The system integrators we supply keep asking for a low self-driving cart carrier that they can build into their own warehouse and line-feeding systems. It drives under a cart, raises its top to catch the cart's crossbar and tows it away, or carries a load on its top. We expect about 400 a year. I'd like parts and assembly under 12,000 euros, and nobody wants to pay for a shelf full of tooling.

It carries 150 kg and runs at 2 m/s. The carts exist already: legs 620 mm apart inside, and a straight 30 mm round crossbar with its underside 370 mm above the floor, with free space above it and nothing hanging lower. They are laid out for a top that rises 62 mm; that may take 10 seconds. It has to turn on the spot inside a 950 mm circle and weigh under 120 kg. Floors are indoor, dry and level, but with joints and cover plates up to 3 mm high, and it mustn't lose its grip there. IP20 is enough. It will be assessed to ISO 3691-4.

It should run six hours on a charge, take itself to a charger and be full again in an hour and a half, with no live metal in reach while it drives around. The integrators also bolt on their own fixtures, so give them M8 threads on top, 24 V at 10 A, Ethernet and a link into the stop circuit. If one dies in an aisle, someone must be able to push it away without tools. Battery and drives must come out with the machine standing on its wheels.

The designer's answer:

The cart fixes the height first. The crossbar's underside is at 370, so everything has to pass below that. I make the body 308 high and put two catches on a 3 mm plate on top; their tips stand at 349 and leave 21 mm. When the top rises 62, the catch floor goes from 314 to 376, so it meets the bar after 56 mm and has 6 in hand for uneven floors. For towing, the lift can halt just short of the bar, and the cart stays on its own wheels. The catches are 32 clear inside and flare at 45 degrees to 64 at the mouth, so the vehicle may stop 17 mm off and still catch the bar.

A width of 550 leaves 35 a side between the cart's legs, or 33 at the rims of the stop buttons on the flanks. The body is 740 long with 100 mm corners, and the tail bumper adds 40, so the swept circle is 2 × (√(175² + 310²) + 100) = 912 mm. I budget 108 kg, so the loaded vehicle weighs 258 kg, or 2,530 N.

**Keeping the drive wheels on the floor**

Two driven wheels at mid-length with a castor near each corner turn on the spot with two motors; steered wheels would need four. But six wheels on a rigid frame rock on a 3 mm plate, and a drive wheel can hang free. Sprung drive wheels lose too. To press each wheel down with the 510 N that I want when loaded, two springs would push with 1,020 N, and the empty machine weighs only 1,060 N.

So each side gets a rocker, a 10 mm steel beam that carries the drive wheel and the front castor and pivots 110 ahead of the wheel axis. Going forwards the castor trails to 257, so the wheel takes 147/257 = 57% of the pivot's load; in reverse the castor swings to 313 and the wheel takes 65%. With the load central, the two pivots carry 278/388 of the weight, or 900 N each, which puts 510 N on each drive wheel. A swing of 1.6 degrees lets the wheel follow the floor by 5 mm up and down. Two screw heads in a window of the rear bulkhead stop it.

The 3 mm step sizes the drive. A 75 mm castor under 387 N needs 387 × 0.426 = 165 N to climb it, or 12.4 N m at a 150 mm wheel. A 1.27 N m servo on a 12:1 planetary gearbox gives 14 N m rated and 36 peak, and the climb needs a grip of 0.32. For 2 m/s the wheel turns at 255 rpm and the motor at 3,060; it reaches 3,300 at 26.4 V. Motor, brake and encoder fit in line, with 16 mm between the two encoders, so no right-angle gearbox is needed.

I don't hang the wheel on the gearbox's 14 mm shaft. The 510 N at 48 mm plus a scrubbing force of 255 N at the tread make 44 N m, which is 160 MPa in that shaft before any shock. A hollow 42CrMo4 spindle in two 6005 bearings carries the wheel, in a milled aluminium bracket, and the gearbox gives torque only. The dished wheel hub puts the tread's middle 7 mm from the outer bearing's.

**Raising a low roof evenly**

A scissor lift is the obvious choice, but folded to 40 mm with 300 mm arms it stands at 7.7 degrees and needs over 12 kN sideways to start 1.7 kN moving. Four electric cylinders need four motors kept in step. I use four Tr16 x 4 screws, one toothed belt and one worm gearmotor, which also suits the cost aim. At 150 rpm the top moves at 10 mm/s. The motor's 5.7 N m would give 9 kN without friction; at 29% through nuts, bearings and belt I count on 2.6 kN, against 1,470 N of payload and some 200 N of cap. Worm and screws hold the load without a brake.

The screws only lift. Four 20 mm posts in polymer bushes take the towing force and still reach through both bushes at full height. A 150 kg cart braked at 2.5 m/s² pushes with 375 N, or 94 N a post; at 182 mm above the upper bush that is 22 MPa. The nuts must share the load, so each flange has twelve holes and the beam has arc slots one pitch long. Each nut can be fixed at any angle, and so at any height.

**What 400 a year and 12,000 euros allow**

At this volume and price I avoid castings and press tools. The chassis is laser-cut S235 with tabs that locate it for welding; skirts, decks and light brackets are laser-cut 5052, left flat, bent or rolled. Steel decks would add (0.36 m² × 6 mm + 0.33 m² × 4 mm) × 5,170 kg/m³ = 18 kg and break the 120 kg limit. The cap deck is milled from 6061, with pockets 8 deep that leave a 4 mm skin between ribs. Besides the wheel treads, only the black rear wall of the sensor slot is moulded, in ABS, because the antennas sit behind it and it carries the range sensors' horns. One half turned over makes the other, so one mould does both. The same bush serves the lift posts and the rocker pivots.

**Power, and copper that hides itself**

A 26.4 V, 40 Ah lithium iron phosphate pack holds 1,056 Wh; six hours at a mean 140 W, fixtures not counted, take 840. It lies low in the rear bay. The two charging contacts sit behind the cap's band and are uncovered only when the cap rises, with 17 mm to spare above them. When the vehicle drives with its cap up they are bare, so a contactor of their own cuts off the plus contact away from the dock; the other is battery minus. At 40 A the pack fills in about an hour plus the taper.

A safety scanner looks out through the slot over nearly 230 degrees. Its controller opens two contactors in series and drops the drives' torque. The brakes then hold with 2 × 24 N m / 0.075 m = 640 N, about 2.5 m/s² with 150 kg on board, where the floor gives the grip. The wiring passes the decks through lined windows and grommets; only one slack loop follows the cap.

The scanner doesn't cover the rear, so a pressure-sensitive bumper round the tail stops the drives. At 530 it is narrower than the body and clears the cart's legs; it is 40 deep, where the turning circle would leave 53 at the corners. The controller holds reversing to 0.1 m/s. If I allow 0.15 s until the brakes bite and only 1 m/s² after that, the vehicle stops in 15 + 5 = 20 mm, and the foam gives 24. If its contacts take more than 4 of that to close, the reversing speed must fall. With a cart caught the controller allows no reversing at all, since the cart can reach a person before the bumper does. Turning on the spot swings the rear flanks out where neither scanner nor bumper looks; sensors there or a slower turn must be worked out before release. Tail, front and both flanks each have a stop button, so nobody has to walk round the vehicle to reach one.

**Building it and getting back in**

Rockers, drive units, castors, computer, scanner and battery go into the welded chassis. The main deck follows with screws, bushes and motor drives already on it, then the lift motor and belt, the slot walls, the tested upper deck, the beams, the skirts and the cap. The skirt is two halves that draw off fore and aft after four screws each. The battery then slides out aft once its gate is off. A drive unit comes out sideways after its wheel, its two stop screws and its three bracket bolts. Without its wheel the rocker would tip and let that side of the chassis sink, so a hardened 6 mm pin first locks it to its pivot lug. With the wheel on a 4 mm plate the rocker turns by 0.9 to 1.2 degrees, and the pin goes in. Rolled off again, the rocker turns back only to 0.5 degrees: the wheel hangs (110 + 147 × 278/535) × 0.6/68 = 1.6 mm clear, and the castors carry the side. With the top empty the pin takes about 700 N. It is 180 long: even pushed in as far as the side wall it reaches 106 + 180 = 286 from the middle, 11 beyond the skirt's face, so the skirt can't close over a forgotten one. Pin and plate are to come with the machine, but aren't drawn yet. A quarter-turn knob behind a panel with thumb screws releases both brakes.

**Against the brief**

- Payload of 150 kg: met, with 2.6 kN of lift against 1.7.
- Speed: met at 26.4 V; at 24 V the motor's 3,000 rpm gives 1.96 m/s, a miss. Unless the pack proves to hold 24.5 V under load until it is empty, the gear ratio must drop.
- Lift: 62 mm, met. It takes about 8 s if the last 2 mm at each end run at 2 mm/s.
- Cart legs and crossbar: met, with 33 and 21 mm clear.
- Turning circle: met, 912 mm.
- Mass: met on the budget, 108 kg.
- 3 mm joints: met with the load central; grip on dusty floors or with a cart in tow is to be tested. Towing with an empty top puts only 217 N on each drive wheel, so the carts' pull at a joint must be worked out first. Missed from a standstill if all 150 kg rest on the catches, 149 behind the middle: the rear castors then carry 640 N each and the drive wheels only 355, which asks for a grip of nearly 0.8. The catches must move to the middle, which makes this load central too; whether the carts have room for 149 mm more of the vehicle behind the bar, plus the 40 of the tail bumper, has to be checked.
- Six hours, finding the charger, recharge time and IP20: to be tested. A fixture drawing 240 W throughout cuts the six hours to 1,056/380 = 2.8; the integrators must say what theirs take, and above a mean of 36 W the pack must grow.
- No live metal in reach while driving: met, by the cap when it is down and by the contactor when it is up.
- Fixtures: met but for the voltage, with eight M8 threads, four of them under the cart plate, and a socket for 12 A at the battery's voltage, with Ethernet and stop circuit. The voltage is open: if 24 V fixtures can't take 26.4, and 29 on charge, the socket needs a converter.
- Pushing by hand without tools: met for the release, by thumb screws and knob. The force isn't shown: loaded, a 3 mm joint alone asks 2 × 165 = 330 N, and the drives' drag has to be measured.
- Service on its wheels: met for the battery, and for the drives with the pin in the rocker.
- Volume: the processes suit 400 a year.
- Cost: not costed, which must be done before release. The choices that serve it are the single lift motor, the laser-cut chassis and the shared mould.
- ISO 3691-4: to be assessed, and here I have accepted a weak spot that can't stay. The cap closes onto the light band without a guard, so it sinks slowly, with a warning sound and a current limit. A pressure-sensitive edge under the cap's band must stop and reverse it; its height comes off the band. How hard the tail bumper presses on a leg before the vehicle stands is to be tested.

Also open is the ground clearance of 6 mm. A hard stop with the load high or forward can nod the body 1.6 degrees onto the rocker stops. A 3 degree ramp under the nose keeps it 2 mm off a flat floor, but a stop right on a 3 mm joint could scrape. The ramp must start further back, or the base plate sit higher.

**Pinched fingers and slipping wheels**

Of the changes that aren't in the model that follows, two weigh most: the edge under the cap's band and the catches in the middle. The edge has to pass the charging contacts, whose faces stand only 4.5 in from the flank. Either a profile that narrow or contacts set further back must be worked out, and with it the edge's lead to the controller. The catches wait for the room under the carts, and then need new threads and sensor places in the cap deck. Together the two must stay within the 12 kg left. The edge holds up the release because people can be hurt, the catches because the brief insists.

design.py (build123d, millimetres) builds the pieces and their assembly, and ends with product, the parts list, where each made piece names the folder of its shop programs. Its other words: bodies: what moves as one, the first standing still; joins: how the copies of a body hold; joints: a tree, each at 0 in the pose drawn; stops: copies that meet at the end of a range; couples: gears, screws, belts and cables; rolls: how it runs on the floor; cables: drawn only; order: each copy with the way it comes from, and how far; show: about six seconds of the product at work; along: threaded on before the wire is fixed; carries: the load of its use; yearly: how many are made in a year; spec: the ratings, loads, sizes and flows of such a product; drives: what moves each axis; tools: tool points with their payload. Part 1 of 4:

FILE: design.py
"""Low autonomous cart carrier: two drive wheels on rockers, four casters and a cap that lifts 62 mm. +y is forward."""
from math import cos, dist, radians, sin, tan

from build123d import *


# Body
WIDTH, LENGTH, HEIGHT, CORNER = 550, 740, 308, 100
STROKE = 62
SKIN_T = 3
EDGE_BREAK, FLANK_BREAK = 0.5, 0.3  # on the large pieces' cut edges that a hand meets; finer in the skirt's flanks
SKIRT_Z, SKIRT_TOP, SKIRT_BEVEL = 22, 171, 2
DECK_Z, DECK_T, DECK_INSET = 166, 6, 3.4
DECK_TOP = DECK_Z + DECK_T
SLOT_H = 32
UPPER_Z, UPPER_T = DECK_TOP + SLOT_H, 4
UPPER_TOP = UPPER_Z + UPPER_T
LIGHT_H, LIGHT_W, LED_T, LED_H = 15, 24, 2, 10
GROOVE_INSET, GROOVE_W, GROOVE_DEPTH, LED_END = 8.5, 5, 12.5, 6  # the strips' groove
LIGHT_TOP = UPPER_TOP + LIGHT_H

# Screw sizes: clearance hole and countersunk head by thread
CLEAR = {3: 3.4, 4: 4.5, 5: 5.5, 6: 6.6, 8: 9, 10: 11}
SINK = {4: 9, 5: 11.2, 6: 13.5, 8: 18}
PITCH = {3: 0.5, 4: 0.7, 5: 0.8, 6: 1, 8: 1.25, 10: 1.5}
BEND_R = {2: 2, 3: 4, 4: 4, 6: 6}  # inside radius by sheet thickness


def both(x, y):
    return [(x, y), (-x, y)]


def four(x, y):
    return [(x, y), (-x, y), (-x, -y), (x, -y)]


def around(centre, spots):
    return [(centre[0] + x, centre[1] + y) for x, y in spots]


def on_circle(d, count, start=45):
    return [(d / 2 * cos(radians(start + 360 * k / count)), d / 2 * sin(radians(start + 360 * k / count))) for k in range(count)]


# Welded chassis
GROUND_CLEARANCE, BASE_T, WALL_T, SIDE_T, SHIM_T = 6, 6, 4, 6, 1
FLOOR = GROUND_CLEARANCE + BASE_T
WALL_H = DECK_Z - FLOOR
BULKHEAD_Y, BULKHEAD_W = 85, 524
BAY_X, BAY_L, END_WALL_H = 100, 210, 56
BAY_Y = BULKHEAD_Y + WALL_T + BAY_L / 2
END_Y = BAY_Y + BAY_L / 2
NOSE_W, NOSE_Y, BASE_R = 2 * BAY_X + 34, END_Y + 11, 8
RAMP_L, RAMP_ANGLE = 60, 3  # under the base plate's nose, which dips when the body nods onto the rockers' stops
TAB_L, TAB_H, TAB_PLAY = 30, 5, 0.25
END_TAB_H = 3  # the end wall's tabs stay inside the ramp
BULKHEAD_TABS, WALL_TABS = (-150, 0, 150), (-60, 60)
FLANGE_W, FLANGE_HOLE_X, FLANGE_HOLES = 30, 20, (-80, 0, 80)
GATE_T, GATE_Z, GATE_IN, GATE_SCREW_Z = 3, 20, 14, (32, 64)
GROMMET_D, WALL_WAY_Y, WALL_WAY_Z, AIR_X, AIR_D = 16, 30, 120, 138, 40
DECK_SCREWS = [spot for y in FLANGE_HOLES for spot in four(BAY_X + FLANGE_HOLE_X, BAY_Y + y)]

# Drive units, with stations that run outward from the bracket's inner face
WHEEL_D, WHEEL_W, RIM_D, WEB_T = 150, 40, 136, 8
AXLE_Z = WHEEL_D / 2
BRACKET_X, BRACKET_T, BRACKET_H, BOSS_D, BOSS_L = 182, 20, 104, 60, 50
BRACKET_Y, BRACKET_CLIP, LAP_Y = BULKHEAD_Y - 4, 3, 66
BRACKET_BOLTS, DOWELS = [(LAP_Y, z) for z in (-39, 0, 39)], [(LAP_Y, z) for z in (-20, 20)]
DOWEL_SEAT, DOWEL_SLIP = 5.98, 6.05
PILOT_D, PILOT_L, MOTOR_PILOT_D = 50, 3, 70
HUB_BEARING = (25, 47, 12)  # 6005
SPACER_L, LIP_D = 10, 41
BEARING_AT = (PILOT_L + SPACER_L, PILOT_L + 2 * SPACER_L + HUB_BEARING[2])
SEAT_END = BEARING_AT[1] + HUB_BEARING[2]
SPINDLE_AT, FLANGE_AT, WEB_AT, SPINDLE_FLANGE_D, SPIGOT_D, SPIGOT_L = 4, 52, 60, 60, 28, 6
SHAFT_D, SHAFT_KEY, SHAFT_KEYWAY, SHAFT_END = 14, 5, 9.3, 34  # keyway to DIN 6885
TREAD_AT = WEB_AT + WEB_T - WHEEL_W
WHEEL_BOLTS, GEARBOX_BOLTS, MOTOR_BOLTS, BRAKE_BOLTS, ENCODER_BOLTS = on_circle(44, 4), on_circle(70, 4), on_circle(90, 4), on_circle(58, 3, 60), on_circle(46, 2, 90)
GEARBOX_L, MOTOR_L, BRAKE_L, ENCODER_L, MOTOR_FLANGE_T, GEAR_RATIO = 58, 72, 28, 16, 8, 12
REAR_SHAFT_D, REAR_KEY, REAR_KEYWAY = 8, 2, 5  # keyway to DIN 6885
MOTOR_AT = -GEARBOX_L
BRAKE_AT = MOTOR_AT - MOTOR_L
ENCODER_AT = BRAKE_AT - BRAKE_L
YOKE_AT, RELEASE_ARM, RELEASE_SWING, KNOB_TURN = -BRAKE_L / 2, 64, 6, 90  # the brakes' hand release
TRAY_Z, TRAY_T, TRAY_W, TRAY_L = 122, 4, 120, 320
TRAY_SCREWS, TRAY_DROP = four(150, 42), DECK_Z - TRAY_Z - TRAY_T
DRIVER_X, DRIVER_H, DRIVER_SCREWS, SOCKET_H = (90, 0, -90), 28, [(0, 47), (0, -47)], 4
DRIVER_PLUGS = four(22, 42)

# Casters
CASTER_X, FRONT_CASTER_Y, REAR_CASTER_Y = 185, 285, -250
CASTERS, CASTER_H, CASTER_D, CASTER_W, TRAIL = both(CASTER_X, FRONT_CASTER_Y) + both(-CASTER_X, REAR_CASTER_Y), 100, 75, 26, 28
CASTER_PLATE, CASTER_PLATE_T, CASTER_BOLTS = (76, 64), 3, four(28, 22)  # the caster's plate has holes at 56 x 44
CASTER_SHIMS = 2  # over each rear caster; they level the body
SHELF_Z, SHELF_L, SHELF_W, CHEEK_H = CASTER_H + CASTER_SHIMS * SHIM_T, 120, 88, (50, 28)
SHELF_TOP = SHELF_Z + WALL_T

# Rockers: on each side the drive wheel and the front caster share a pivoted beam, so that the wheel follows the floor 5 up and down with 57% of the pivot's load
ROCKER_T, ROCKER_TAIL, ROCKER_H, ROCKER_SWING = 10, 52, 102, 1.6
ROCKER_X = BRACKET_X - ROCKER_T / 2
PIVOT_Y, PIVOT_Z, PIVOT_D, PIVOT_L, PIVOT_PLAY, PIVOT_THREAD = 110, 47, 20, 80, 0.5, 23
PIVOT_X = BAY_X + SIDE_T
HUB_D, HUB_SEAT_D = 32, 30
LOCK_Y, LOCK_Z, LOCK_D = PIVOT_Y - 15, PIVOT_Z + 68, 6.2  # a service pin of 6 locks the rocker to its lug
LOCK_HOLE, LOCK_BACK, LOCK_DROP = 7, 1.2, 0.3  # the rocker's hole meets the lug's once the drive wheel stands on a 4 plate
ROCKER_STOP_X, ROCKER_STOP_Z, ROCKER_STOP_D = BRACKET_X + BRACKET_T / 2, 40, 16  # two screw heads in the rear bulkhead's window
ROCKER_WINDOW_X = (BRACKET_X - ROCKER_T - 3, ROCKER_STOP_X + ROCKER_STOP_D / 2 + 3)
ROCKER_WINDOW_H = 2 * ROCKER_STOP_Z + ROCKER_STOP_D + 2 * round((PIVOT_Y + BULKHEAD_Y + WALL_T) * tan(radians(ROCKER_SWING)), 1)

# Battery, computer, scanner and camera behind the skirt
BATTERY, STRAP_T, STRAP_W = (190, BAY_L, 143), 4, 40
PAD_T, PAD_GAP = 6, 4  # foam, squeezed by a third
STRAP_HOLES, STRAP_HOLE_Z = (20, 40), 140
STRAP_Y = -BAY_Y - sum(STRAP_HOLES) / 2
POLES, POLE_D, POLE_L = {"plus": (20, 118), "minus": (-20, 118), "signal": (55, 138)}, 14, 16  # angled plugs in its rear face
POLE_Y = -END_Y - 9
COMPUTER_Y, COMPUTER_H, COMPUTER_RISE, COMPUTER_SCREWS = 150, 70, 60, four(87, 35)  # on pillars, its sockets just under the decks' window
COMPUTER_Z = FLOOR + COMPUTER_RISE
COMPUTER_PLUGS = {"power": (-38, 194), "lights": (-20, 194), "speaker": (8, 194), "network": (26, 194), "camera": (42, 194), "inertial": (-6, 180),
                  "right range": (28, 178), "left range": (-28, 178), "right antenna": (43, 181), "left antenna": (-43, 181)}
SCANNER_Y, SCANNER_Z, SCANNER_L, SCANNER_H = 272, 74, 104, 152
SCANNER_BACK = SCANNER_Y - SCANNER_L / 2
SCANNER_SCREWS, SCANNER_FEET = both(37, 90) + both(37, 140), both(68, 240)
BRACKET_SHEET = 4
CAMERA_BACK, CAMERA_SCREW_X, CAMERA_FEET = 337, 30, both(35, 351)

# Skirt
CAMERA_X, CAMERA_Z, BEZEL_D, BEZEL_HOLE, WINDOW_D = 60, 133, 42, 37, 32
STOP_X, STOP_Z, CUP_D, CUP_THREAD, CUP_DEPTH, CUP_FLOOR = 119, 103, 68, 63, 20, 3
FRONT_STOP_Y = 175  # stop buttons on both flanks; the others are on the tail and the front
BUMPER_T, BUMPER_W, BUMPER_Z, BUMPER_H, BUMPER_SCREW_X = 40, 530, 24, 34, (-150, -60, 60, 150)  # pressure-sensitive, round the tail
BUMPER_MID, BUMPER_GLAND = BUMPER_Z + BUMPER_H / 2, 10
RATING, RATING_AT, RATING_SCREWS = (152, 72, 1.2), (-84, 96), four(72, 31)
SKIRT_SEAM = 0.6  # two halves that draw off fore and aft, with seams and flush screws on the flanks
LUG, LUG_HOLE, LUG_Y, SKIRT_SCREW_DROP = (40, 20, 4, 30), 28, (45, 255), 13  # hidden lugs
LUGS = [spot for y in LUG_Y for spot in four(WIDTH / 2 - SKIN_T, y)]
LUG_SCREWS = [spot for y in LUG_Y for spot in four(WIDTH / 2 - SKIN_T - LUG_HOLE, y)]
ISOLATOR_AT, ISOLATOR_SCREWS, ISOLATOR_DROP, COLLAR_BORE = (225, -176), both(33, 0), 42, 54  # hangs under the main deck, its handle open in the right flank
ISOLATOR_HOLE = COLLAR_BORE + 2
ISOLATOR_SPOTS = around(ISOLATOR_AT, [(y, x) for x, y in ISOLATOR_SCREWS])

# Lift
SCREWS, POSTS = four(150, 140), four(205, 118)
LEAD_D, LEAD, JOURNAL_D, LEAD_Z, LEAD_TOP, COLLAR_D, COLLAR_T = 16, 4, 10, 134, 291, 20, 3  # Tr16 x 4 to ISO 2904, drawn plain
LEAD_CREST, LEAD_PLAY = 0.25, 0.2  # room over the crests in screw and nut, and the play on the pitch diameter for 7H/7e
BLOCK_D, BLOCK_Z, BLOCK_FLANGE_D, BLOCK_FLANGE_T, BLOCK_SCREWS = 36, 150, 58, 5, on_circle(46, 4)
RADIAL, THRUST = (10, 26, 8), (10, 24, 9)  # 6000 C3 and 51100
BEARING_PRESS = 0.005  # k5 on the ground journal, taken off the ring's bore
PULLEY_Z, PULLEY_H, PULLEY_D, PULLEY_TEETH, BELT_W, BELT_T, IDLER_D = 178, 19, 37.1, 24, 15, 1.8, 30  # HTD 5M
COLLAR_Z = PULLEY_Z + PULLEY_H
KEY, KEY_L, KEY_DEPTH = 3, 12, 1.8  # DIN 6885 A
KEY_Z = PULLEY_Z + PULLEY_H / 2
IDLER_X = PULLEY_D / 2 + BELT_T + IDLER_D / 2
IDLERS = both(IDLER_X, -SCREWS[0][1] - IDLER_X)
LIFT_MOTOR_Y, MOUNT_H, MOUNT_T, MOUNT_W, MOUNT_L, MOUNT_FOOT = -240, 31, 3, 90, 64, 27
MOUNT_SCREWS, LIFT_MOTOR_SCREWS, WORM_X, WORM_Z = four(61, 16), four(26, 20), 25, 33
BEAM_Z, BEAM_T, BEAM_EDGE = 209, 10, 172
NUT_D, NUT_L, NUT_FLANGE_D, NUT_FLANGE_T, NUT_CIRCLE, NUT_HOLES = 26, 26, 46, 7, 36, 12
NUT_SCREWS, NUT_SLOT = on_circle(NUT_CIRCLE, 4), 360 / NUT_HOLES  # the beam's slots span one pitch of the flange's holes, so each nut is fixed at any angle, and so at any height
POST_D, POST_HEAD_D, POST_TOP, GUIDE_Z, STOP_WASHER_T = 20, 28, 295, 140, 4
POST_Z, POST_PLAY, POST_PRESS = GUIDE_Z - STROKE, 0.08, 0.05
BUSH_D, BUSH_L, BUSH_FLANGE_T, HOUSING_D = 23, 21.5, 1.5, 34
SWITCH_X, SWITCH_GAP, SWITCH_LEAD, SWITCH_FEET, SWITCH_TONGUE = -184, 1, 2, [(-200, -22), (-200, 22)], 22
SWITCH_Z = (BEAM_Z + SWITCH_LEAD, BEAM_Z + BEAM_T + STROKE - SWITCH_LEAD)  # inductive; the beam's edge covers each for the last 2 mm to its stop
HUB_X, HUB_L = PIVOT_X + PIVOT_PLAY / 2 + BUSH_FLANGE_T, PIVOT_L - PIVOT_PLAY - 2 * BUSH_FLANGE_T  # the rockers turn in the same bushes as the posts
HUB_SHOULDER = BRACKET_X - ROCKER_T - HUB_X

# The slot
FASCIA_INSET, FASCIA_W, FASCIA_X, FASCIA_END, FASCIA_WALL, DRAFT = 12, 28, 60, -278, 3, 1
ROOT_R, STEP_R = FASCIA_WALL / 2, 2  # the moulding's inside corners
REAR_FACE = FASCIA_INSET - LENGTH / 2
SONAR_X, HORN_D, HORN_DEPTH, SONAR_D = 150, 30, 7, 16
PANEL_W, PANEL_T, PANEL_RECESS, PANEL_SCREW_X, PANEL_SCREW_DROP = 174, 2, 5, 70, 4.5
SLOT_Z = DECK_TOP + SLOT_H / 2
FASCIA_BOLTS, SLEEVE_D = [(100, -338), (234, -304)], 8
SLOT_WALL_X, SLOT_WALL_T, SLOT_FLANGE, PILLAR_IN = 255, 2, 20, 12
SIDE_WALL_L, SIDE_PILLARS = 432, (-180, 0, 180)
FRONT_WALL_L, FRONT_WALL_SWEEP, FRONT_PILLARS = 214, 19, (-70, 70)  # swept back for the scanner's 230 degrees
SIDE_WALL_Y = FASCIA_END + 1 + SIDE_WALL_L / 2
FRONT_WALL_AT = (SLOT_WALL_X - FRONT_WALL_L / 2 * cos(radians(FRONT_WALL_SWEEP)), SIDE_WALL_Y + SIDE_WALL_L / 2 + 2.5 + FRONT_WALL_L / 2 * sin(radians(FRONT_WALL_SWEEP)))
SIDE_WALLS = [Location((s * SLOT_WALL_X, SIDE_WALL_Y, DECK_TOP), (0, 0, -90 * s)) for s in (1, -1)]
FRONT_WALLS = [Location((s * FRONT_WALL_AT[0], FRONT_WALL_AT[1], DECK_TOP), (0, 0, -FRONT_WALL_SWEEP * s)) for s in (1, -1)]
PILLARS = [tuple((wall * Pos(x, -PILLAR_IN)).position)[:2] for walls, row in ((SIDE_WALLS, SIDE_PILLARS), (FRONT_WALLS, FRONT_PILLARS)) for wall in walls for x in row]
RELEASE_AT, CHARGE_AT, PORT_SCREWS = (30, -328), (-30, -328), both(21, 0)  # brake release and the manual charger's socket, behind the service panel
PORT_SPOTS = around(RELEASE_AT, PORT_SCREWS) + around(CHARGE_AT, PORT_SCREWS)
RESET_Y, KEY_SWITCH_Y, SOCKET_Y, CONTROL_Z = -150, -178, -208, DECK_TOP + 18  # open in the slot's right wall
BUTTON_D, SOCKET_D, CONTROL_L = 16, 18, 30
BOWDEN_AT = (142, -216)  # the release cable's way through the main deck
LEAD_X, LEAD_ZS = 180, (185, 192)  # antenna and range sensor leads, held clear of the belt
ANTENNAS, IMU_AT, IMU_SCREWS = both(190, -280), (0, 100), both(22, 0)

# Upper body under the cap
SHROUD_INSET, SHROUD_T, SHROUD_H, SHROUD_TAB, SHROUD_SCREW_IN = 7, 2, 67, 20, 18
SHROUD_TAB_X, SHROUD_TAB_Y = 40, (70, 252)
SHROUD_SCREWS = four(SHROUD_TAB_X, LENGTH / 2 - SHROUD_SCREW_IN) + [spot for y in SHROUD_TAB_Y for spot in four(WIDTH / 2 - SHROUD_SCREW_IN, y)]
CONTACT_Y, CONTACT_Z, CONTACT, CONTACT_SUNK, CONTACT_RAMP, CONTACT_SCREWS = 190, 257, (56, 24, 13), 8.5, 2.5, both(19, 0)
TERMINAL_D, TERMINAL_H, CABLE_LUG_T, CABLE_LUG_L, BARREL_R, WASHER_T = 16, 6.5, 2, 28, 5.5, 1.5  # the copper runs through the insulator to the cable's lug
INSULATOR, INSULATOR_STUDS = (68, 56, 14), [(0, 22), (0, -22)]  # flush studs, above and below the brushes' track
INSULATOR_X = WIDTH / 2 - SHROUD_INSET - SHROUD_T
EAR_T = 3
FUSE_AT, FUSE_SCREWS = (-140, -226), [(0, -38), (0, 38)]
TAP_FUSE_AT, CHARGE_FUSE_AT, TAP_FUSE_SCREWS = (-112, -128), (-190, -305), [(0, -22), (0, 22)]
PRECHARGE_AT, PRECHARGE_SCREWS = (-19, -128), [(0, -30), (0, 30)]
CONTACTORS, CONTACTOR_SCREWS, STUD_Y, STUD_Z = [(-65, -158), (-65, -98), (-205, -226)], both(27, 0), 12, 268
BUS_AT, BUS_SCREWS = (0, -41), both(108, 0)  # its rear row of terminals is plus, its front row minus
SAFETY_AT, SWITCH_AT, MODULE_SCREWS = (-120, 268), (120, 268), [(0, -46), (0, 46)]
FAN_AT, SPEAKER_AT, FAN_SCREWS, FAN_T = (-208, 268), (208, 268), four(20, 20), 15
BOARD_T, STANDOFF_H = 1.6, 8
BOARD_Z = UPPER_TOP + STANDOFF_H
POWER_BOARD, POWER_BOARD_AT, POWER_BOARD_HOLES = (120, 90), (-40, 85), four(55, 40)
LIGHT_BOARD, LIGHT_BOARD_AT, LIGHT_BOARD_HOLES = (70, 70), (65, 85), four(30, 30)
POWER_PLUGS = {"inlet": (-38, -36), "payload": (38, -36), **{name: (14 * k, 36) for k, name in enumerate(("safety", "drivers", "fan", "computer", "switch", "scanner", "lights"), -3)}}
LIGHT_PLUGS = {"inlet": (-14, 28), "serial": (12, 28), "strips": (0, -29)}
STANDOFFS = around(POWER_BOARD_AT, POWER_BOARD_HOLES) + around(LIGHT_BOARD_AT, LIGHT_BOARD_HOLES)
MODULE_SPOTS = around(PRECHARGE_AT, PRECHARGE_SCREWS) + around(CHARGE_FUSE_AT, TAP_FUSE_SCREWS) + around(TAP_FUSE_AT, TAP_FUSE_SCREWS) + around(FUSE_AT, FUSE_SCREWS) + [s for c in CONTACTORS for s in around(c, CONTACTOR_SCREWS)] + around(BUS_AT, BUS_SCREWS) + around(SAFETY_AT, MODULE_SCREWS) + around(SWITCH_AT, MODULE_SCREWS)
FAN_SPOTS = around(FAN_AT, FAN_SCREWS) + around(SPEAKER_AT, FAN_SCREWS)
MID_WINDOW, WINDOW, WINDOW_R, FRONT_WINDOW_Y, REAR_WINDOW_AT = (224, 36), (108, 36), 10, 186, (200, -226)
STOP_CABLE_AT, MINUS_CABLE_AT, PLUS_CABLE_AT, CHARGE_CABLE_AT = (112, -318), (-114, POLE_Y), (209, -245), (-80, -320)
MAIN_GROMMETS, UPPER_GROMMETS = [STOP_CABLE_AT, MINUS_CABLE_AT, PLUS_CABLE_AT], [STOP_CABLE_AT, MINUS_CABLE_AT, CHARGE_CABLE_AT]
ANCHOR_AT, SENSOR_T = (206, 60), 9

# Cap
BAND_Z, BAND_TOP, CAP_Z, BEVEL, RIM_W, TOP_T, TOP_GAP = LIGHT_TOP + 1, 296, 293, 10, 16, 3, 0.5
TOP_Z = HEIGHT - TOP_T
POCKET_X, POCKET_W, POCKET_ROWS, POCKET_DEPTH, POCKET_R = (-174, -58, 58, 174), 104, ((-215, 150), (0, 190), (215, 150)), 8, 10
TOP_SCREWS = [(0, 342), (0, -342)] + four(175, 342) + four(250, 268) + four(250, 90)
ATTACH_X, ATTACH_Y = (-133, -73, 73, 133), 315
CART_T, CART_W, CART_REAR, CART_FRONT, CART_CLIP = 3, 422, -337, -127, 52
CART_WINDOW, CART_WINDOW_Y = (270, 110), -238
SENSE_X, SENSE_Y, SENSE_WINDOW, SENSE_SCREW, SENSE_D = 88, -154, (44, 22), 13, 18
UPRIGHT_X, UPRIGHT_Y, UPRIGHT_W, UPRIGHT_H, UPRIGHT_HOLE_Z, UPRIGHT_WINDOW = 174, -183, 28, 28, 19, (35, 47)
UPRIGHT_ROOT = UPRIGHT_Y + CART_T + BEND_R[CART_T] + 1.5
OPEN_SIDE = UPRIGHT_WINDOW[0]  # the square of each window that lies open behind its upright
OPEN_SQUARES = both(UPRIGHT_X, UPRIGHT_ROOT - UPRIGHT_WINDOW[1] + OPEN_SIDE / 2)
CATCH_Y, CATCH_GAP, CATCH_X, CATCH_KNEE, CATCH_FLARE, CATCH_ANGLE, CATCH_SLOT = -149, 32, (110, 126, 134), 21, 22, 45, 13

# Places
UP, DOWN, FORE, AFT, RIGHT, LEFT = (0, 0, 1), (0, 0, -1), (0, 1, 0), (0, -1, 0), (1, 0, 0), (-1, 0, 0)
BASE = (Align.CENTER, Align.CENTER, Align.MIN)
HANG = (Align.CENTER, Align.CENTER, Align.MAX)


def outline(inset):
    """The body's plan, drawn in by inset."""
    with BuildSketch() as plan:
        RectangleRounded(WIDTH - 2 * inset, LENGTH - 2 * inset, CORNER - inset)
    return plan.sketch


def band(inset, width):
    with BuildSketch() as plan:
        add(outline(inset))
        add(outline(inset + width), mode=Mode.SUBTRACT)
    return plan.sketch


def half_section(*corners):
    """(radius, height) corners of a round piece."""
    with BuildSketch(Plane.XZ) as section:
        Polygon(*corners, align=None)
    return section.sketch


def folded(plane, t, *corners):
    """Section of a bent sheet whose middle line runs through the corners."""
    with BuildSketch(plane) as section:
        with BuildLine():
            FilletPolyline(*corners, radius=BEND_R[t] + t / 2)
        trace(line_width=t)
    return section.sketch


def outer_edges(part, level):
    """The edges round the lowest (0) or highest (-1) face."""
    return part.faces().sort_by(Axis.Z)[level].outer_wire().edges()


# ---------------------------------------------------------------- chassis


def make_base_plate(ramp=True):
    with BuildPart() as plate:
        with BuildSketch() as plan:
            Rectangle(NOSE_W, 2 * NOSE_Y)
            with Locations((0, -BULKHEAD_Y - 13)):
                Rectangle(BULKHEAD_W + 8, BULKHEAD_Y + PIVOT_Y + 41, align=(Align.CENTER, Align.MIN))
            fillet(plan.vertices(), BASE_R)
            with Locations(*both(BRACKET_X + TREAD_AT + WHEEL_W, 0)):
                RectangleRounded(2 * WHEEL_W + 10, 104, 5, mode=Mode.SUBTRACT)  # open to the side, so that the wheel slides off
            with Locations(*POSTS[:2]):
                Circle(7, mode=Mode.SUBTRACT)  # the key reaches the posts' stop screws
            with Locations(*[(x, s * (BULKHEAD_Y + WALL_T / 2)) for x in BULKHEAD_TABS for s in (1, -1)], *both(WALL_TABS[1], END_Y + WALL_T / 2)):
                Rectangle(TAB_L + TAB_PLAY, WALL_T + TAB_PLAY, mode=Mode.SUBTRACT)
            with Locations(*[spot for y in WALL_TABS for spot in four(BAY_X + SIDE_T / 2, BAY_Y + y)], *both(PIVOT_X + PIVOT_L + SIDE_T / 2, PIVOT_Y)):
                Rectangle(SIDE_T + TAB_PLAY, TAB_L + TAB_PLAY, mode=Mode.SUBTRACT)
        extrude(amount=BASE_T)
        if ramp:
            with BuildPart(mode=Mode.INTERSECT) as wedge:
                extrude(Face(plan.face().outer_wire()), RAMP_L, both=True)
                split(bisect_by=Plane((0, NOSE_Y - RAMP_L, 0)).rotated((RAMP_ANGLE, 0, 0)))
                chamfer(outer_edges(wedge.part, 0), EDGE_BREAK)
        with Locations(*SCANNER_FEET):
            Hole(6 / 2)
        with Locations(*around((0, COMPUTER_Y), COMPUTER_SCREWS)):
            Hole(5 / 2)
    return plate.part


def make_bulkhead():
    with BuildPart() as wall:
        with BuildSketch():
            Rectangle(BULKHEAD_W, WALL_H, align=(Align.CENTER, Align.MIN))
            with Locations(*[(x, -TAB_H / 2) for x in BULKHEAD_TABS]):
                Rectangle(TAB_L, TAB_H)
            with Locations((0, 118)):
                RectangleRounded(110, 44, 12, mode=Mode.SUBTRACT)  # cable way
            with Locations(*both(AIR_X, AXLE_Z - FLOOR)):
                Circle(AIR_D / 2, mode=Mode.SUBTRACT)  # air to the motors
            with Locations(*both(sum(ROCKER_WINDOW_X) / 2, AXLE_Z - FLOOR)):
                RectangleRounded(ROCKER_WINDOW_X[1] - ROCKER_WINDOW_X[0], ROCKER_WINDOW_H, 3, mode=Mode.SUBTRACT)  # passes the rocker in front, and stops it behind
        extrude(amount=WALL_T / 2, both=True)
    return wall.part


def make_end_wall():
    with BuildPart() as wall:
        with BuildSketch() as face:
            Rectangle(2 * BAY_X + 24, END_WALL_H, align=(Align.CENTER, Align.MIN))
            fillet(face.vertices().group_by(Axis.Y)[-1], 5)
            with Locations(*[(x, -END_TAB_H / 2) for x in WALL_TABS]):
                Rectangle(TAB_L, END_TAB_H)
        extrude(amount=WALL_T / 2, both=True)
    return wall.part


def make_side_wall():
    t = SIDE_T
    with BuildPart() as wall:
        extrude(folded(Plane.XZ, t, (t / 2, 0), (t / 2, WALL_H - t / 2), (FLANGE_W, WALL_H - t / 2)), BAY_L / 2, both=True)
        with BuildSketch(Plane.YZ):
            with Locations(*[(y, -TAB_H / 2) for y in WALL_TABS]):
                Rectangle(TAB_L, TAB_H)
        extrude(amount=t)
        with BuildSketch(Plane.YZ):
            with Locations(*[spot for y in STRAP_HOLES for spot in both(y, STRAP_HOLE_Z - FLOOR)]):
                Circle(CLEAR[4] / 2)
            with Locations(*[spot for z in GATE_SCREW_Z for spot in both(BAY_L / 2 - GATE_IN, z - FLOOR)]):
                Circle(5 / 2)
            with Locations(*both(WALL_WAY_Y, WALL_WAY_Z - FLOOR)):
                Circle(GROMMET_D / 2)  # cable way
            with Locations(*both(BAY_Y - PIVOT_Y, PIVOT_Z - FLOOR)):
                Circle(CLEAR[10] / 2)
            with Locations(*both(BAY_Y + REAR_CASTER_Y, SHELF_Z + WALL_T / 2 - FLOOR)):
                Rectangle(TAB_L + TAB_PLAY, WALL_T + TAB_PLAY)  # sets the caster bracket's height
        extrude(amount=t, mode=Mode.SUBTRACT)
        with Locations(*[(FLANGE_HOLE_X, y, WALL_H) for y in FLANGE_HOLES]):
            Hole(6 / 2, t)
    return wall.part


def make_caster_bracket():
    side = (SHELF_W - WALL_T) / 2
    with BuildPart() as bracket:
        extrude(folded(Plane.YZ, WALL_T, (-side, CHEEK_H[0]), (-side, WALL_T / 2), (side, WALL_T / 2), (side, CHEEK_H[0])), SHELF_L, dir=RIGHT)
        with BuildSketch(Plane.XZ):
            Polygon((30, CHEEK_H[0]), (SHELF_L, CHEEK_H[1]), (SHELF_L, CHEEK_H[0]), align=None)
        extrude(amount=SHELF_W, both=True, mode=Mode.SUBTRACT)
        Box(TAB_H, TAB_L, WALL_T, align=(Align.MAX, Align.CENTER, Align.MIN))
        with Locations(*around((CASTER_X - BAY_X - SIDE_T, 0), CASTER_BOLTS)):
            Hole(CLEAR[8] / 2)
    return bracket.part


def make_pivot_lug():
    """Stands on the base plate; its leg bridges the bulkhead's window."""
    back, front, top, leg = BULKHEAD_Y + WALL_T - PIVOT_Y, 21, PIVOT_Z - FLOOR + 21, 138
    with BuildPart() as lug:
        with BuildSketch(Plane.YZ) as face:
            Polygon((back + 2, 0), (front, 0), (front, top), (back + 12, top), (back + 12, leg), (back, leg), (back, 2), align=None)
            fillet([v for v in face.vertices() if v.Y > 2 and v.X > back], 4)
            with Locations((0, -TAB_H / 2)):
                Rectangle(TAB_L, TAB_H)
            with Locations((LOCK_Y - PIVOT_Y, LOCK_Z - FLOOR)):
                Circle(LOCK_D / 2, mode=Mode.SUBTRACT)
            with Locations((0, PIVOT_Z - FLOOR)):
                Circle(CLEAR[10] / 2, mode=Mode.SUBTRACT)
        extrude(amount=SIDE_T / 2, both=True)
    return lug.part


def make_rocker():
    low, top = AXLE_Z - ROCKER_H / 2, AXLE_Z + ROCKER_H / 2
    knee, nose = FRONT_CASTER_Y - CASTER_PLATE[1] / 2 - 4, FRONT_CASTER_Y + CASTER_PLATE[1] / 2 - 4
    with BuildPart() as rocker:
        with BuildSketch(Plane.YZ) as face:
            Polygon((ROCKER_TAIL, low), (PIVOT_Y + 30, low), (knee, SHELF_TOP), (nose, SHELF_TOP), (nose, top), (ROCKER_TAIL, top), align=None)
            fillet([v for v in face.vertices() if abs(v.Y - SHELF_TOP) > 1], 5)
            with Locations((FRONT_CASTER_Y, SHELF_TOP - TAB_H / 2)):
                Rectangle(TAB_L, TAB_H)
            with Locations((PIVOT_Y, PIVOT_Z)):
                Circle(HUB_SEAT_D / 2 + 0.15, mode=Mode.SUBTRACT)
            with Locations((LOCK_Y - LOCK_BACK, LOCK_Z - LOCK_DROP)):
                Circle(LOCK_HOLE / 2, mode=Mode.SUBTRACT)
            with Locations((150, 88)):
                Circle(22, mode=Mode.SUBTRACT)
        extrude(amount=ROCKER_T / 2, both=True)
        for d, spots in ((8, BRACKET_BOLTS), (DOWEL_SEAT, DOWELS)):
            with Locations(*[Plane((0, y, AXLE_Z + z), z_dir=RIGHT) for y, z in spots]):
                Hole(d / 2)
    return rocker.part


def make_rocker_hub():
    r, seat, b = HUB_D / 2, HUB_SEAT_D / 2, BUSH_D / 2
    with BuildPart() as hub:
        revolve(half_section((b + 0.5, 0), (r - 0.5, 0), (r, 0.5), (r, HUB_SHOULDER), (seat, HUB_SHOULDER), (seat, HUB_L - 0.5), (seat - 0.5, HUB_L), (b + 0.5, HUB_L), (b, HUB_L - 0.5), (b, 0.5)), Axis.Z)
    return hub.part


def make_rocker_shelf():
    with BuildPart() as shelf:
        with BuildSketch():
            RectangleRounded(*CASTER_PLATE, 6)
            with Locations(*CASTER_BOLTS):
                Circle(CLEAR[8] / 2, mode=Mode.SUBTRACT)
            with Locations((ROCKER_X - CASTER_X, 0)):
                Rectangle(ROCKER_T + TAB_PLAY, TAB_L + TAB_PLAY, mode=Mode.SUBTRACT)
        extrude(amount=SHELF_TOP - CASTER_H)
    return shelf.part


def make_pivot_axle():
    """Stands still, clamped between the side wall and the lug."""
    with BuildPart() as axle:
        Cylinder(PIVOT_D / 2, PIVOT_L, align=BASE)
        chamfer(axle.edges().filter_by(GeomType.CIRCLE), 0.5)
        with Locations(Plane.XY.offset(PIVOT_L), Plane((0, 0, 0), z_dir=DOWN)):
            CounterSinkHole(10 / 2, 6, PIVOT_THREAD, counter_sink_angle=90)
            Hole(8.5 / 2, PIVOT_THREAD + 4)
    return axle.part


def make_battery_strap():
    leg = BAY_X - STRAP_T / 2
    with BuildPart() as strap:
        extrude(folded(Plane.XZ, STRAP_T, (-leg, -28), (-leg, STRAP_T / 2), (leg, STRAP_T / 2), (leg, -28)), STRAP_W / 2, both=True)
        with BuildSketch(Plane.YZ):
            with Locations(*both((STRAP_HOLES[1] - STRAP_HOLES[0]) / 2, STRAP_HOLE_Z - FLOOR - BATTERY[2] - PAD_GAP)):
                Circle(4 / 2)
        extrude(amount=BAY_X, both=True, mode=Mode.SUBTRACT)
    return strap.part


def make_battery_gate():
    """Shuts the rear of the bay; the battery slides out behind it."""
    leg, web = BAY_X + SIDE_T + GATE_T / 2, -PAD_GAP - GATE_T / 2
    with BuildPart() as gate:
        extrude(folded(Plane.XY, GATE_T, (-leg, GATE_IN + 12), (-leg, web), (leg, web), (leg, GATE_IN + 12)), END_WALL_H, dir=UP)
        with BuildSketch(Plane.YZ):
            with Locations(*[(GATE_IN, z - GATE_Z) for z in GATE_SCREW_Z]):
                Circle(CLEAR[5] / 2)
        extrude(amount=2 * leg, both=True, mode=Mode.SUBTRACT)
    return gate.part


def make_caster_shim():
    """Slides in from the side once the caster's bolts are slack."""
    x, y = CASTER_BOLTS[0]
    with BuildPart() as shim:
        with BuildSketch():
            RectangleRounded(*CASTER_PLATE, 4)
            with Locations((-x, y), (-x, -y)):
                SlotCenterToCenter(4 * x, CLEAR[8], mode=Mode.SUBTRACT)
        extrude(amount=SHIM_T)
    return shim.part


def make_battery_pad():
    with BuildPart() as pad:
        with BuildSketch():
            RectangleRounded(BATTERY[0] - 20, STRAP_W - 4, 3)
        extrude(amount=PAD_T)
    return pad.part


def make_drive_tray():
    side = (TRAY_W - TRAY_T) / 2
    with BuildPart() as tray:
        extrude(folded(Plane.YZ, TRAY_T, (-side, -17), (-side, TRAY_T / 2), (side, TRAY_T / 2), (side, -17)), TRAY_L / 2, both=True)
        with Locations(*TRAY_SCREWS):
            Hole(CLEAR[5] / 2)
        with Locations(*[spot for x in DRIVER_X for spot in around((x, 0), DRIVER_SCREWS)]):
            Hole(4 / 2)
    return tray.part


def make_scanner_bracket():
    t = BRACKET_SHEET
    with BuildPart() as bracket:
        extrude(folded(Plane.YZ, t, (-t / 2, 142), (-t / 2, t / 2), (34, t / 2)), 80, both=True)
        with BuildSketch(Plane.XZ):
            with Locations(*around((0, -FLOOR), SCANNER_SCREWS)):
                SlotCenterToCenter(4, CLEAR[5], rotation=90)  # levels the scan plane
            Polygon((80, 30), (52, 142), (80, 142), align=None)
            mirror(about=Plane.YZ)
        extrude(amount=t, both=True, mode=Mode.SUBTRACT)
        with Locations(*around((0, -SCANNER_BACK), SCANNER_FEET)):
            Hole(CLEAR[6] / 2)
    return bracket.part


def make_camera_bracket():
    t = BRACKET_SHEET
    with BuildPart() as bracket:
        extrude(folded(Plane.YZ, t, (-t / 2, -46), (-t / 2, -t / 2), (23, -t / 2)), 50, both=True)
        with BuildSketch(Plane.XZ):
            with Locations(*both(CAMERA_SCREW_X, CAMERA_Z - DECK_Z)):
                Circle(CLEAR[4] / 2)
        extrude(amount=t, both=True, mode=Mode.SUBTRACT)
        with Locations(*around((0, -CAMERA_BACK), CAMERA_FEET)):
            Hole(4 / 2)
    return bracket.part


def deck_windows():
    """Openings that both decks share: the scanner's hood and two cable ways."""
    with BuildSketch() as windows:
        with Locations((0, SCANNER_Y)):
            Circle(48)
        with Locations((0, SCANNER_BACK + 18)):
            RectangleRounded(88, 44, 4)
        RectangleRounded(*MID_WINDOW, WINDOW_R)
        with Locations((0, FRONT_WINDOW_Y)):
            RectangleRounded(*WINDOW, WINDOW_R)
    return windows.sketch


def make_main_deck():
    with BuildPart() as deck:
        with BuildSketch():
            add(outline(DECK_INSET))
            add(deck_windows(), mode=Mode.SUBTRACT)
            with Locations(BOWDEN_AT):
                SlotOverall(28, 9, rotation=90, mode=Mode.SUBTRACT)
            with Locations(*MAIN_GROMMETS):
                Circle(GROMMET_D / 2, mode=Mode.SUBTRACT)
            with Locations(*SCREWS):
                Circle(BLOCK_D / 2 + 0.15, mode=Mode.SUBTRACT)
            with Locations(*POSTS):
                Circle(HOUSING_D / 2 + 0.3, mode=Mode.SUBTRACT)
            with Locations(*IDLERS):
                Circle(CLEAR[6] / 2, mode=Mode.SUBTRACT)
        extrude(amount=DECK_T)
        chamfer(outer_edges(deck, -1), EDGE_BREAK)
        for d, spots in ((6, DECK_SCREWS), (4, CAMERA_FEET)):
            with Locations(*[(x, y, DECK_T) for x, y in spots]):
                CounterSinkHole(CLEAR[d] / 2, SINK[d] / 2, counter_sink_angle=90)
        with Locations(*[spot for centre in SCREWS + POSTS for spot in around(centre, BLOCK_SCREWS)], *around(IMU_AT, IMU_SCREWS), *PORT_SPOTS, *ISOLATOR_SPOTS):
            Hole(4 / 2)
        with Locations(*LUG_SCREWS, *TRAY_SCREWS, *around((0, LIFT_MOTOR_Y), MOUNT_SCREWS), *[spot for bolt in FASCIA_BOLTS for spot in both(*bolt)]):
            Hole(5 / 2)
        with Locations(*PILLARS):
            Hole(6 / 2)
    return deck.part


# ---------------------------------------------------------------- drive unit


def make_drive_bracket():
    """Its +x end laps on the rocker; the other carries the stops."""
    with BuildPart() as bracket:
        with BuildSketch() as face:
            Rectangle(2 * BRACKET_Y, BRACKET_H)
            chamfer(face.vertices(), BRACKET_CLIP)
        extrude(amount=BRACKET_T)
        Cylinder(BOSS_D / 2, BOSS_L, align=BASE)
        seat = HUB_BEARING[1] / 2
        revolve(half_section((0, 0), (PILOT_D / 2 + 0.5, 0), (PILOT_D / 2, 0.5), (PILOT_D / 2, PILOT_L), (seat + 0.5, PILOT_L), (seat, PILOT_L + 0.5), (seat, SEAT_END), (LIP_D / 2, SEAT_END), (LIP_D / 2, BOSS_L), (0, BOSS_L)), Axis.Z, mode=Mode.SUBTRACT)
        with Locations(*GEARBOX_BOLTS):
            Hole(CLEAR[5] / 2)
        with Locations(*BRACKET_BOLTS):
            Hole(CLEAR[8] / 2)
        with Locations(*DOWELS):
            Hole(DOWEL_SLIP / 2)
        with Locations(*[Plane((-BRACKET_Y, s * ROCKER_STOP_Z, BRACKET_T / 2), z_dir=LEFT) for s in (1, -1)]):
            Hole(10 / 2, 23)
    return bracket.part


def make_spindle():
    seat, bore, end = HUB_BEARING[0] / 2, SHAFT_D / 2 + 0.01, WEB_AT + SPIGOT_L
    spigot, flange = SPIGOT_D / 2 - 0.02, SPINDLE_FLANGE_D / 2
    with BuildPart() as spindle:
        revolve(half_section((bore + 0.5, SPINDLE_AT), (seat - 1, SPINDLE_AT), (seat, SPINDLE_AT + 1), (seat, SEAT_END), (15.5, SEAT_END), (15.5, FLANGE_AT), (flange - 0.5, FLANGE_AT), (flange, FLANGE_AT + 0.5), (flange, WEB_AT - 0.5), (flange - 0.5, WEB_AT),
                             (spigot, WEB_AT), (spigot, end - 0.5), (spigot - 0.5, end), (10, end), (10, SHAFT_END), (bore, SHAFT_END), (bore, SPINDLE_AT + 0.5)), Axis.Z)
        Box(SHAFT_KEYWAY, SHAFT_KEY, SHAFT_END, align=(Align.MIN, Align.CENTER, Align.MIN), mode=Mode.SUBTRACT)
        with Locations(*WHEEL_BOLTS):
            Hole(6 / 2)
    return spindle.part


def ring(bore, outside, length, edge=0.3):
    with BuildPart() as piece:
        Cylinder(outside / 2, length, align=BASE)
        Hole(bore / 2)
        if edge:
            chamfer(piece.edges().filter_by(GeomType.CIRCLE), edge)
    return piece.part


def make_outer_spacer():
    return ring(LIP_D, HUB_BEARING[1] - 0.15, SPACER_L)


def make_inner_spacer():
    return ring(HUB_BEARING[0] + 0.15, 31, SPACER_L)


def make_wheel_hub():
    rim, web, bore = RIM_D / 2, WHEEL_W - WEB_T, SPIGOT_D / 2
    with BuildPart() as hub:
        revolve(half_section((rim - 6, 0), (rim - 0.5, 0), (rim, 0.5), (rim, WHEEL_W - 0.5), (rim - 0.5, WHEEL_W), (bore, WHEEL_W), (bore, web + 0.5), (bore + 0.5, web), (rim - 11, web), (rim - 7, web - 4), (rim - 7, 1)), Axis.Z)
        with Locations(*WHEEL_BOLTS):
            Hole(CLEAR[6] / 2)
    return hub.part


def make_tread():
    with BuildPart() as tread:
        with Locations((0, 0, 0.5)):
            Cylinder(WHEEL_D / 2, WHEEL_W - 1, align=BASE)
        fillet(tread.edges().filter_by(GeomType.CIRCLE), 4)
        Hole(RIM_D / 2)
    return tread.part


# ---------------------------------------------------------------- lift


def make_lift_screw():
    r, j, c, root, top = LEAD_D / 2, JOURNAL_D / 2, COLLAR_D / 2, LEAD_D / 2 - 2.5, COLLAR_Z + COLLAR_T
    with BuildPart() as screw:
        revolve(half_section((0, LEAD_Z + 2), (2, LEAD_Z), (j - 1, LEAD_Z), (j, LEAD_Z + 1), (j, COLLAR_Z), (c, COLLAR_Z), (c, top), (root, top), (root, top + 6), (r, top + 6), (r, LEAD_TOP - 2.5), (root, LEAD_TOP),
                             (2, LEAD_TOP), (0, LEAD_TOP - 2)), Axis.Z)
        with BuildSketch(Plane((j - KEY_DEPTH, 0, KEY_Z), x_dir=UP, z_dir=RIGHT)):
            SlotOverall(KEY_L, KEY)
        extrude(amount=KEY, mode=Mode.SUBTRACT)
    return screw.part


def make_lift_nut():
    r, f, b, low, top = NUT_D / 2, NUT_FLANGE_D / 2, LEAD_D / 2, -NUT_FLANGE_T, NUT_L - NUT_FLANGE_T
    with BuildPart() as nut:
        revolve(half_section((b, low), (f - 0.5, low), (f, low + 0.5), (f, -0.5), (f - 0.5, 0), (r, 0), (r, top - 1), (r - 1, top), (b, top)), Axis.Z)
        with Locations(*on_circle(NUT_CIRCLE, NUT_HOLES)):
            Hole(4 / 2)
    return nut.part


def make_bearing_block():
    r, f, low, top = BLOCK_D / 2, BLOCK_FLANGE_D / 2, BLOCK_Z - DECK_TOP, BLOCK_FLANGE_T
    seat, cup, floor = RADIAL[1] / 2 - 0.005, THRUST[1] / 2 + 0.15, PULLEY_Z - THRUST[2] - DECK_TOP
    with BuildPart() as block:
        revolve(half_section((seat + 0.5, low), (r - 0.5, low), (r, low + 0.5), (r, 0), (f, 0), (f, top), (cup + 0.5, top), (cup, top - 0.5), (cup, floor), (8.5, floor), (8.5, low + 2 * RADIAL[2]), (seat, low + 2 * RADIAL[2]), (seat, low + 0.5)), Axis.Z)
        with Locations(*[(x, y, top) for x, y in BLOCK_SCREWS]):
            CounterSinkHole(CLEAR[4] / 2, SINK[4] / 2, counter_sink_angle=90)
    return block.part


def make_bush_housing():
    r, f, b = HOUSING_D / 2, BLOCK_FLANGE_D / 2 - 1, BUSH_D / 2
    low, top = GUIDE_Z + BUSH_FLANGE_T - DECK_TOP, BEAM_Z - BUSH_FLANGE_T - DECK_TOP
    with BuildPart() as housing:
        revolve(half_section((b + 0.5, low), (r - 0.5, low), (r, low + 0.5), (r, 0), (f, 0), (f, BLOCK_FLANGE_T), (r, BLOCK_FLANGE_T), (r, top - 0.5), (r - 0.5, top), (b + 0.5, top), (b, top - 0.5), (b, low + 0.5)), Axis.Z)
        with Locations(*BLOCK_SCREWS):
            Hole(CLEAR[4] / 2)
    return housing.part


def make_guide_post():
    run, press, head = (POST_D - POST_PLAY) / 2, (POST_D + POST_PRESS) / 2, POST_HEAD_D / 2
    low, top = POST_Z - BEAM_Z, POST_TOP - BEAM_Z
    with BuildPart() as post:
        revolve(half_section((0, low), (run - 1, low), (run, low + 1), (run, 0), (press, 1), (press, BEAM_T), (head, BEAM_T), (head, top - 0.5), (head - 0.5, top), (0, top)), Axis.Z)
        with Locations(Plane.XY.offset(top), Plane((0, 0, low), z_dir=DOWN)):
            CounterSinkHole(8 / 2, 5, 18, counter_sink_angle=90)
            Hole(6.8 / 2, 21)
    return post.part


def make_stop_washer():
    return ring(CLEAR[8], 30, STOP_WASHER_T, 0)


def make_lift_beam():
    side = [(126, 166), (190, 166), (228, 140), (228, 96), (BEAM_EDGE, 70)]
    with BuildPart() as beam:
        with BuildSketch() as plan:
            Polygon(*side, *[(x, -y) for x, y in reversed(side)], align=None)
            fillet(plan.vertices(), 10)
            with Locations(SCREWS[0], SCREWS[3]):
                Circle(NUT_D / 2 + 0.25, mode=Mode.SUBTRACT)
                with PolarLocations(0, len(NUT_SCREWS), 45):
                    SlotArc(Edge.make_circle(NUT_CIRCLE / 2, start_angle=-NUT_SLOT / 2, end_angle=NUT_SLOT / 2), CLEAR[4], mode=Mode.SUBTRACT)
        extrude(amount=BEAM_T)
        with Locations(POSTS[0], POSTS[3]):
            Hole(POST_D / 2)
    return beam.part


def make_motor_mount():
    leg, top, foot = (MOUNT_W - MOUNT_T) / 2, MOUNT_H - MOUNT_T / 2, MOUNT_W / 2 + MOUNT_FOOT
    with BuildPart() as mount:
        extrude(folded(Plane.XZ, MOUNT_T, (-foot, MOUNT_T / 2), (-leg, MOUNT_T / 2), (-leg, top), (leg, top), (leg, MOUNT_T / 2), (foot, MOUNT_T / 2)), MOUNT_L / 2, both=True)
        with BuildSketch():
            Circle(10)
            with Locations(*LIFT_MOTOR_SCREWS):
                Circle(CLEAR[5] / 2)
            with Locations(*MOUNT_SCREWS):
                SlotCenterToCenter(8, CLEAR[5], rotation=90)  # tensions the belt
        extrude(amount=MOUNT_H, mode=Mode.SUBTRACT)
    return mount.part


def make_switch_bracket():
    with BuildPart() as bracket:
        extrude(folded(Plane.XZ, 2, (-1, SWITCH_Z[1] + 10 - UPPER_TOP), (-1, 1), (-24, 1)), 30, both=True)
        Box(60, SWITCH_TONGUE + 6, 6, align=BASE, mode=Mode.SUBTRACT)
        with Locations((-1, 0, 6)):
            Box(2, SWITCH_TONGUE, UPPER_TOP + 15 - SWITCH_Z[0], align=HANG)  # reaches through the deck, for the lower switch
        with BuildSketch(Plane.YZ):
            with Locations(*[(0, z - UPPER_TOP) for z in SWITCH_Z]):
                Circle(8.4 / 2)
        extrude(amount=2, both=True, mode=Mode.SUBTRACT)
        with Locations(*around((-SWITCH_X, 0), SWITCH_FEET)):
            Hole(CLEAR[4] / 2)
    return bracket.part


# ---------------------------------------------------------------- skirt and slot


def skirt_half(way, edge):
    """The front (1) or rear (-1) half, with its bevel, its broken edges and the countersinks in its flanks."""
    with BuildPart() as half:
        extrude(outline(0).moved(Pos(0, 0, SKIRT_Z)), SKIRT_TOP - SKIRT_Z)
        chamfer(half.edges().group_by(Axis.Z)[-1], SKIRT_BEVEL)
        extrude(outline(SKIN_T), SKIRT_TOP, mode=Mode.SUBTRACT)
        if edge:
            chamfer(half.edges().group_by(Axis.Z)[0], edge)
        split(bisect_by=Plane((0, way * SKIRT_SEAM / 2, 0), z_dir=(0, way, 0)))
        if edge:
            with BuildSketch():
                with Locations(*both(WIDTH / 2, way * SKIRT_SEAM / 2)):
                    RegularPolygon(FLANK_BREAK, 4)
            extrude(amount=SKIRT_TOP, mode=Mode.SUBTRACT)
        with Locations(*[Plane((s * WIDTH / 2, way * y, DECK_Z - SKIRT_SCREW_DROP), z_dir=(s, 0, 0)) for s in (1, -1) for y in LUG_Y]):
            CounterSinkHole(CLEAR[4] / 2, SINK[4] / 2, 2 * SKIN_T, counter_sink_angle=90)
    return half.part

def make_skirt(edge=EDGE_BREAK):
    with BuildPart() as skirt:
        add(skirt_half(-1, edge))
        with BuildSketch(Plane.XZ.offset(LENGTH / 2)):
            with Locations((STOP_X, STOP_Z)):
                Circle(CUP_THREAD / 2 + 0.25)
            with Locations(*around(RATING_AT, RATING_SCREWS)):
                Circle(3 / 2)
            with Locations(*[(x, BUMPER_MID) for x in BUMPER_SCREW_X]):
                Circle(CLEAR[4] / 2)
            with Locations((STOP_X, BUMPER_MID)):
                Circle(BUMPER_GLAND / 2 + 0.25)
        with BuildSketch(Plane.YZ.offset(WIDTH / 2)):
            with Locations((ISOLATOR_AT[1], DECK_Z - ISOLATOR_DROP)):
                Circle(ISOLATOR_HOLE / 2)
        extrude(amount=SKIN_T, both=True, mode=Mode.SUBTRACT)
        if edge:
            chamfer(skirt.edges().filter_by(GeomType.CIRCLE).group_by(Axis.X)[-1].sort_by(SortBy.RADIUS)[-1], FLANK_BREAK)
    return skirt.part


def make_front_skirt(edge=EDGE_BREAK):
    with BuildPart() as skirt:
        add(skirt_half(1, edge))
        with BuildSketch(Plane.XZ.offset(-LENGTH / 2)):
            with Locations(*both(CAMERA_X, CAMERA_Z)):
                Circle(BEZEL_HOLE / 2)
            with Locations((-STOP_X, STOP_Z)):
                Circle(CUP_THREAD / 2 + 0.25)
        for side in (1, -1):
            with BuildSketch(Plane.YZ.offset(side * WIDTH / 2)):
                with Locations((FRONT_STOP_Y, STOP_Z)):
                    Circle(CUP_THREAD / 2 + 0.25)
        extrude(amount=SKIN_T, both=True, mode=Mode.SUBTRACT)
    return skirt.part


def make_skirt_lug():
    reach, drop, t, w = LUG
    with BuildPart() as lug:
        with BuildSketch(Plane.XZ):
            Polygon((0, 0), (reach, 0), (reach, t), (t, t), (t, drop), (0, drop), align=None)
        extrude(amount=w / 2, both=True)
        with Locations((LUG_HOLE, 0)):
            Hole(CLEAR[6] / 2)  # wide, so that the lug is set to the skirt
        with Locations(Plane((0, 0, SKIRT_SCREW_DROP), z_dir=LEFT)):
            Hole(4 / 2)
    return lug.part


def make_rating_plate():
    with BuildPart() as plate:
        with BuildSketch():
            RectangleRounded(RATING[0], RATING[1], 3)
            with Locations(*RATING_SCREWS):
                Circle(CLEAR[3] / 2, mode=Mode.SUBTRACT)
        extrude(amount=RATING[2])
    return plate.part


def make_stop_cup():
    r, t, low = CUP_D / 2, CUP_THREAD / 2, -CUP_DEPTH - CUP_FLOOR
    hole = 22.3 / 2  # panel hole to IEC 60947-5-1
    with BuildPart() as cup:
        revolve(half_section((hole, low), (24, low), (t, -12), (t, 0), (r, 0), (r, 0.7), (r - 0.8, 1.5), (30.5, 1.5), (21, -CUP_DEPTH), (hole, -CUP_DEPTH)), Axis.Z)
    return cup.part


def make_camera_bezel():
    r, s, w = BEZEL_D / 2, BEZEL_HOLE / 2 - 0.1, WINDOW_D / 2
    with BuildPart() as bezel:
        revolve(half_section((w + 1, -SKIN_T), (s - 0.3, -SKIN_T), (s, -SKIN_T + 0.3), (s, 0), (r, 0), (r, 0.5), (r - 1, 1.5), (w + 1.5, 1.5), (w, 0), (w, -1), (w + 1, -1)), Axis.Z)
    return bezel.part


def make_camera_window():
    with BuildPart() as window:
        Cylinder(WINDOW_D / 2 + 0.9, 2, align=BASE)
    return window.part


def fascia_cores():
    """What the mould's slides form: the range sensor's horn and seat, and two seats for the panel's insert."""
    with BuildPart() as horn:
        with Locations(Plane((SONAR_X, REAR_FACE, 0), z_dir=AFT)):
            Cone(SONAR_D / 2 + 1.5, HORN_D / 2, HORN_DEPTH, align=HANG)
            Cone(SONAR_D / 2 + 0.05, SONAR_D / 2 + 0.35, FASCIA_W + 2, align=HANG)
    with BuildPart() as pins:
        with Locations(*[Plane((PANEL_SCREW_X, REAR_FACE + PANEL_RECESS, z), z_dir=AFT) for z in (PANEL_SCREW_DROP, -PANEL_SCREW_DROP)]):
            Cylinder(6 / 2, 11, align=HANG)
    return [horn.part, *pins.part.solids()]


def inside_corners(part):
    """The edges at which two faces meet in a hollow angle."""
    beside, corners = {}, []
    for face in part.faces():
        for edge in face.edges():
            beside.setdefault(edge, []).append(face.normal_at(edge @ 0.5))
    for edge, normals in beside.items():
        across = normals[0] - normals[-1]
        if across.length > 0.2 and all(part.is_inside(edge @ 0.5 + way * 0.1 * across) for way in (1, -1)):
            corners.append(edge)
    return corners


def make_fascia():
    """One half of the slot's rear wall; turned over, it is the other half. A web stiffens it from behind"""
    w, half = FASCIA_WALL, SLOT_H / 2
    with BuildSketch() as plan:
        add(band(FASCIA_INSET, FASCIA_W))
        with Locations((FASCIA_X, FASCIA_END)):
            Rectangle(WIDTH, LENGTH, align=(Align.MIN, Align.MAX), mode=Mode.INTERSECT)
        with Locations((0, REAR_FACE)):
            Rectangle(PANEL_W + 2, 2 * PANEL_RECESS, mode=Mode.SUBTRACT)
        fillet([plan.vertices().sort_by(Axis.X)[-1], plan.vertices().group_by(Axis.Y)[0].sort_by(Axis.X)[0]], 3)
    with BuildSketch() as behind:
        add(outline(FASCIA_INSET + w))
        with Locations((0, FASCIA_END - w)):
            Rectangle(WIDTH, LENGTH, align=(Align.CENTER, Align.MAX), mode=Mode.INTERSECT)
        with Locations((0, REAR_FACE)):
            Rectangle(PANEL_W + 2 + 2 * w, 2 * (PANEL_RECESS + w), mode=Mode.SUBTRACT)
        fillet(behind.vertices().group_by(Axis.Y)[-1] + behind.vertices().filter_by_position(Axis.X, 0, SONAR_X), STEP_R)
    with BuildPart() as fascia:
        extrude(plan.sketch - behind.sketch, half, UP, taper=DRAFT)
        extrude(plan.sketch, 0.4 * w, UP, taper=DRAFT)
        with BuildSketch():
            with Locations((PANEL_SCREW_X, REAR_FACE + PANEL_RECESS + 1)):
                Rectangle(11, 12.5, align=(Align.CENTER, Align.MIN))
        extrude(amount=PANEL_SCREW_DROP + 5.5, taper=DRAFT)
        with Locations(*FASCIA_BOLTS):
            Cone(6.9, 6.6, half, align=BASE)
            Cone(SLEEVE_D / 2 + 0.15, SLEEVE_D / 2 + 0.4, half, align=BASE, mode=Mode.SUBTRACT)
        mirror(about=Plane.XY)
        with Locations(Plane((SONAR_X, REAR_FACE + 1, 0), x_dir=RIGHT, z_dir=AFT)):
            Cone(SONAR_D / 2 + 2.8, half - 0.1, HORN_DEPTH + 2, align=HANG)
            Cylinder(SONAR_D / 2 + 2.8, FASCIA_W - 1, align=HANG)
        fillet(inside_corners(fascia.part), ROOT_R)
        add(fascia_cores(), mode=Mode.SUBTRACT)
    return fascia.part


def make_service_panel():
    with BuildPart() as panel:
        with BuildSketch():
            RectangleRounded(PANEL_W, SLOT_H - 1, 2)
            with Locations(*both(PANEL_SCREW_X, -PANEL_SCREW_DROP)):
                Circle(CLEAR[5] / 2, mode=Mode.SUBTRACT)
        extrude(amount=PANEL_T)
    return panel.part


def slot_wall(length, pillars):
    t = SLOT_WALL_T
    with BuildPart() as wall:
        extrude(folded(Plane.YZ, t, (-t / 2, SLOT_H - 0.5), (-t / 2, t / 2), (-SLOT_FLANGE, t / 2)), length / 2, both=True)
        with BuildSketch():
            Polygon((length / 2 - 4, -2 * t), (length / 2 - 18, -SLOT_FLANGE), (length / 2 - 4, -SLOT_FLANGE), align=None)
            mirror(about=Plane.YZ)
            with Locations(*[(x, -PILLAR_IN) for x in pillars]):
                Circle(CLEAR[6] / 2)
        extrude(amount=t, mode=Mode.SUBTRACT)
        with Locations(*both(length / 2, 0)):
            Box(8, 2 * SLOT_FLANGE, 2 * t, align=BASE, mode=Mode.SUBTRACT)  # lets two walls meet
    return wall.part
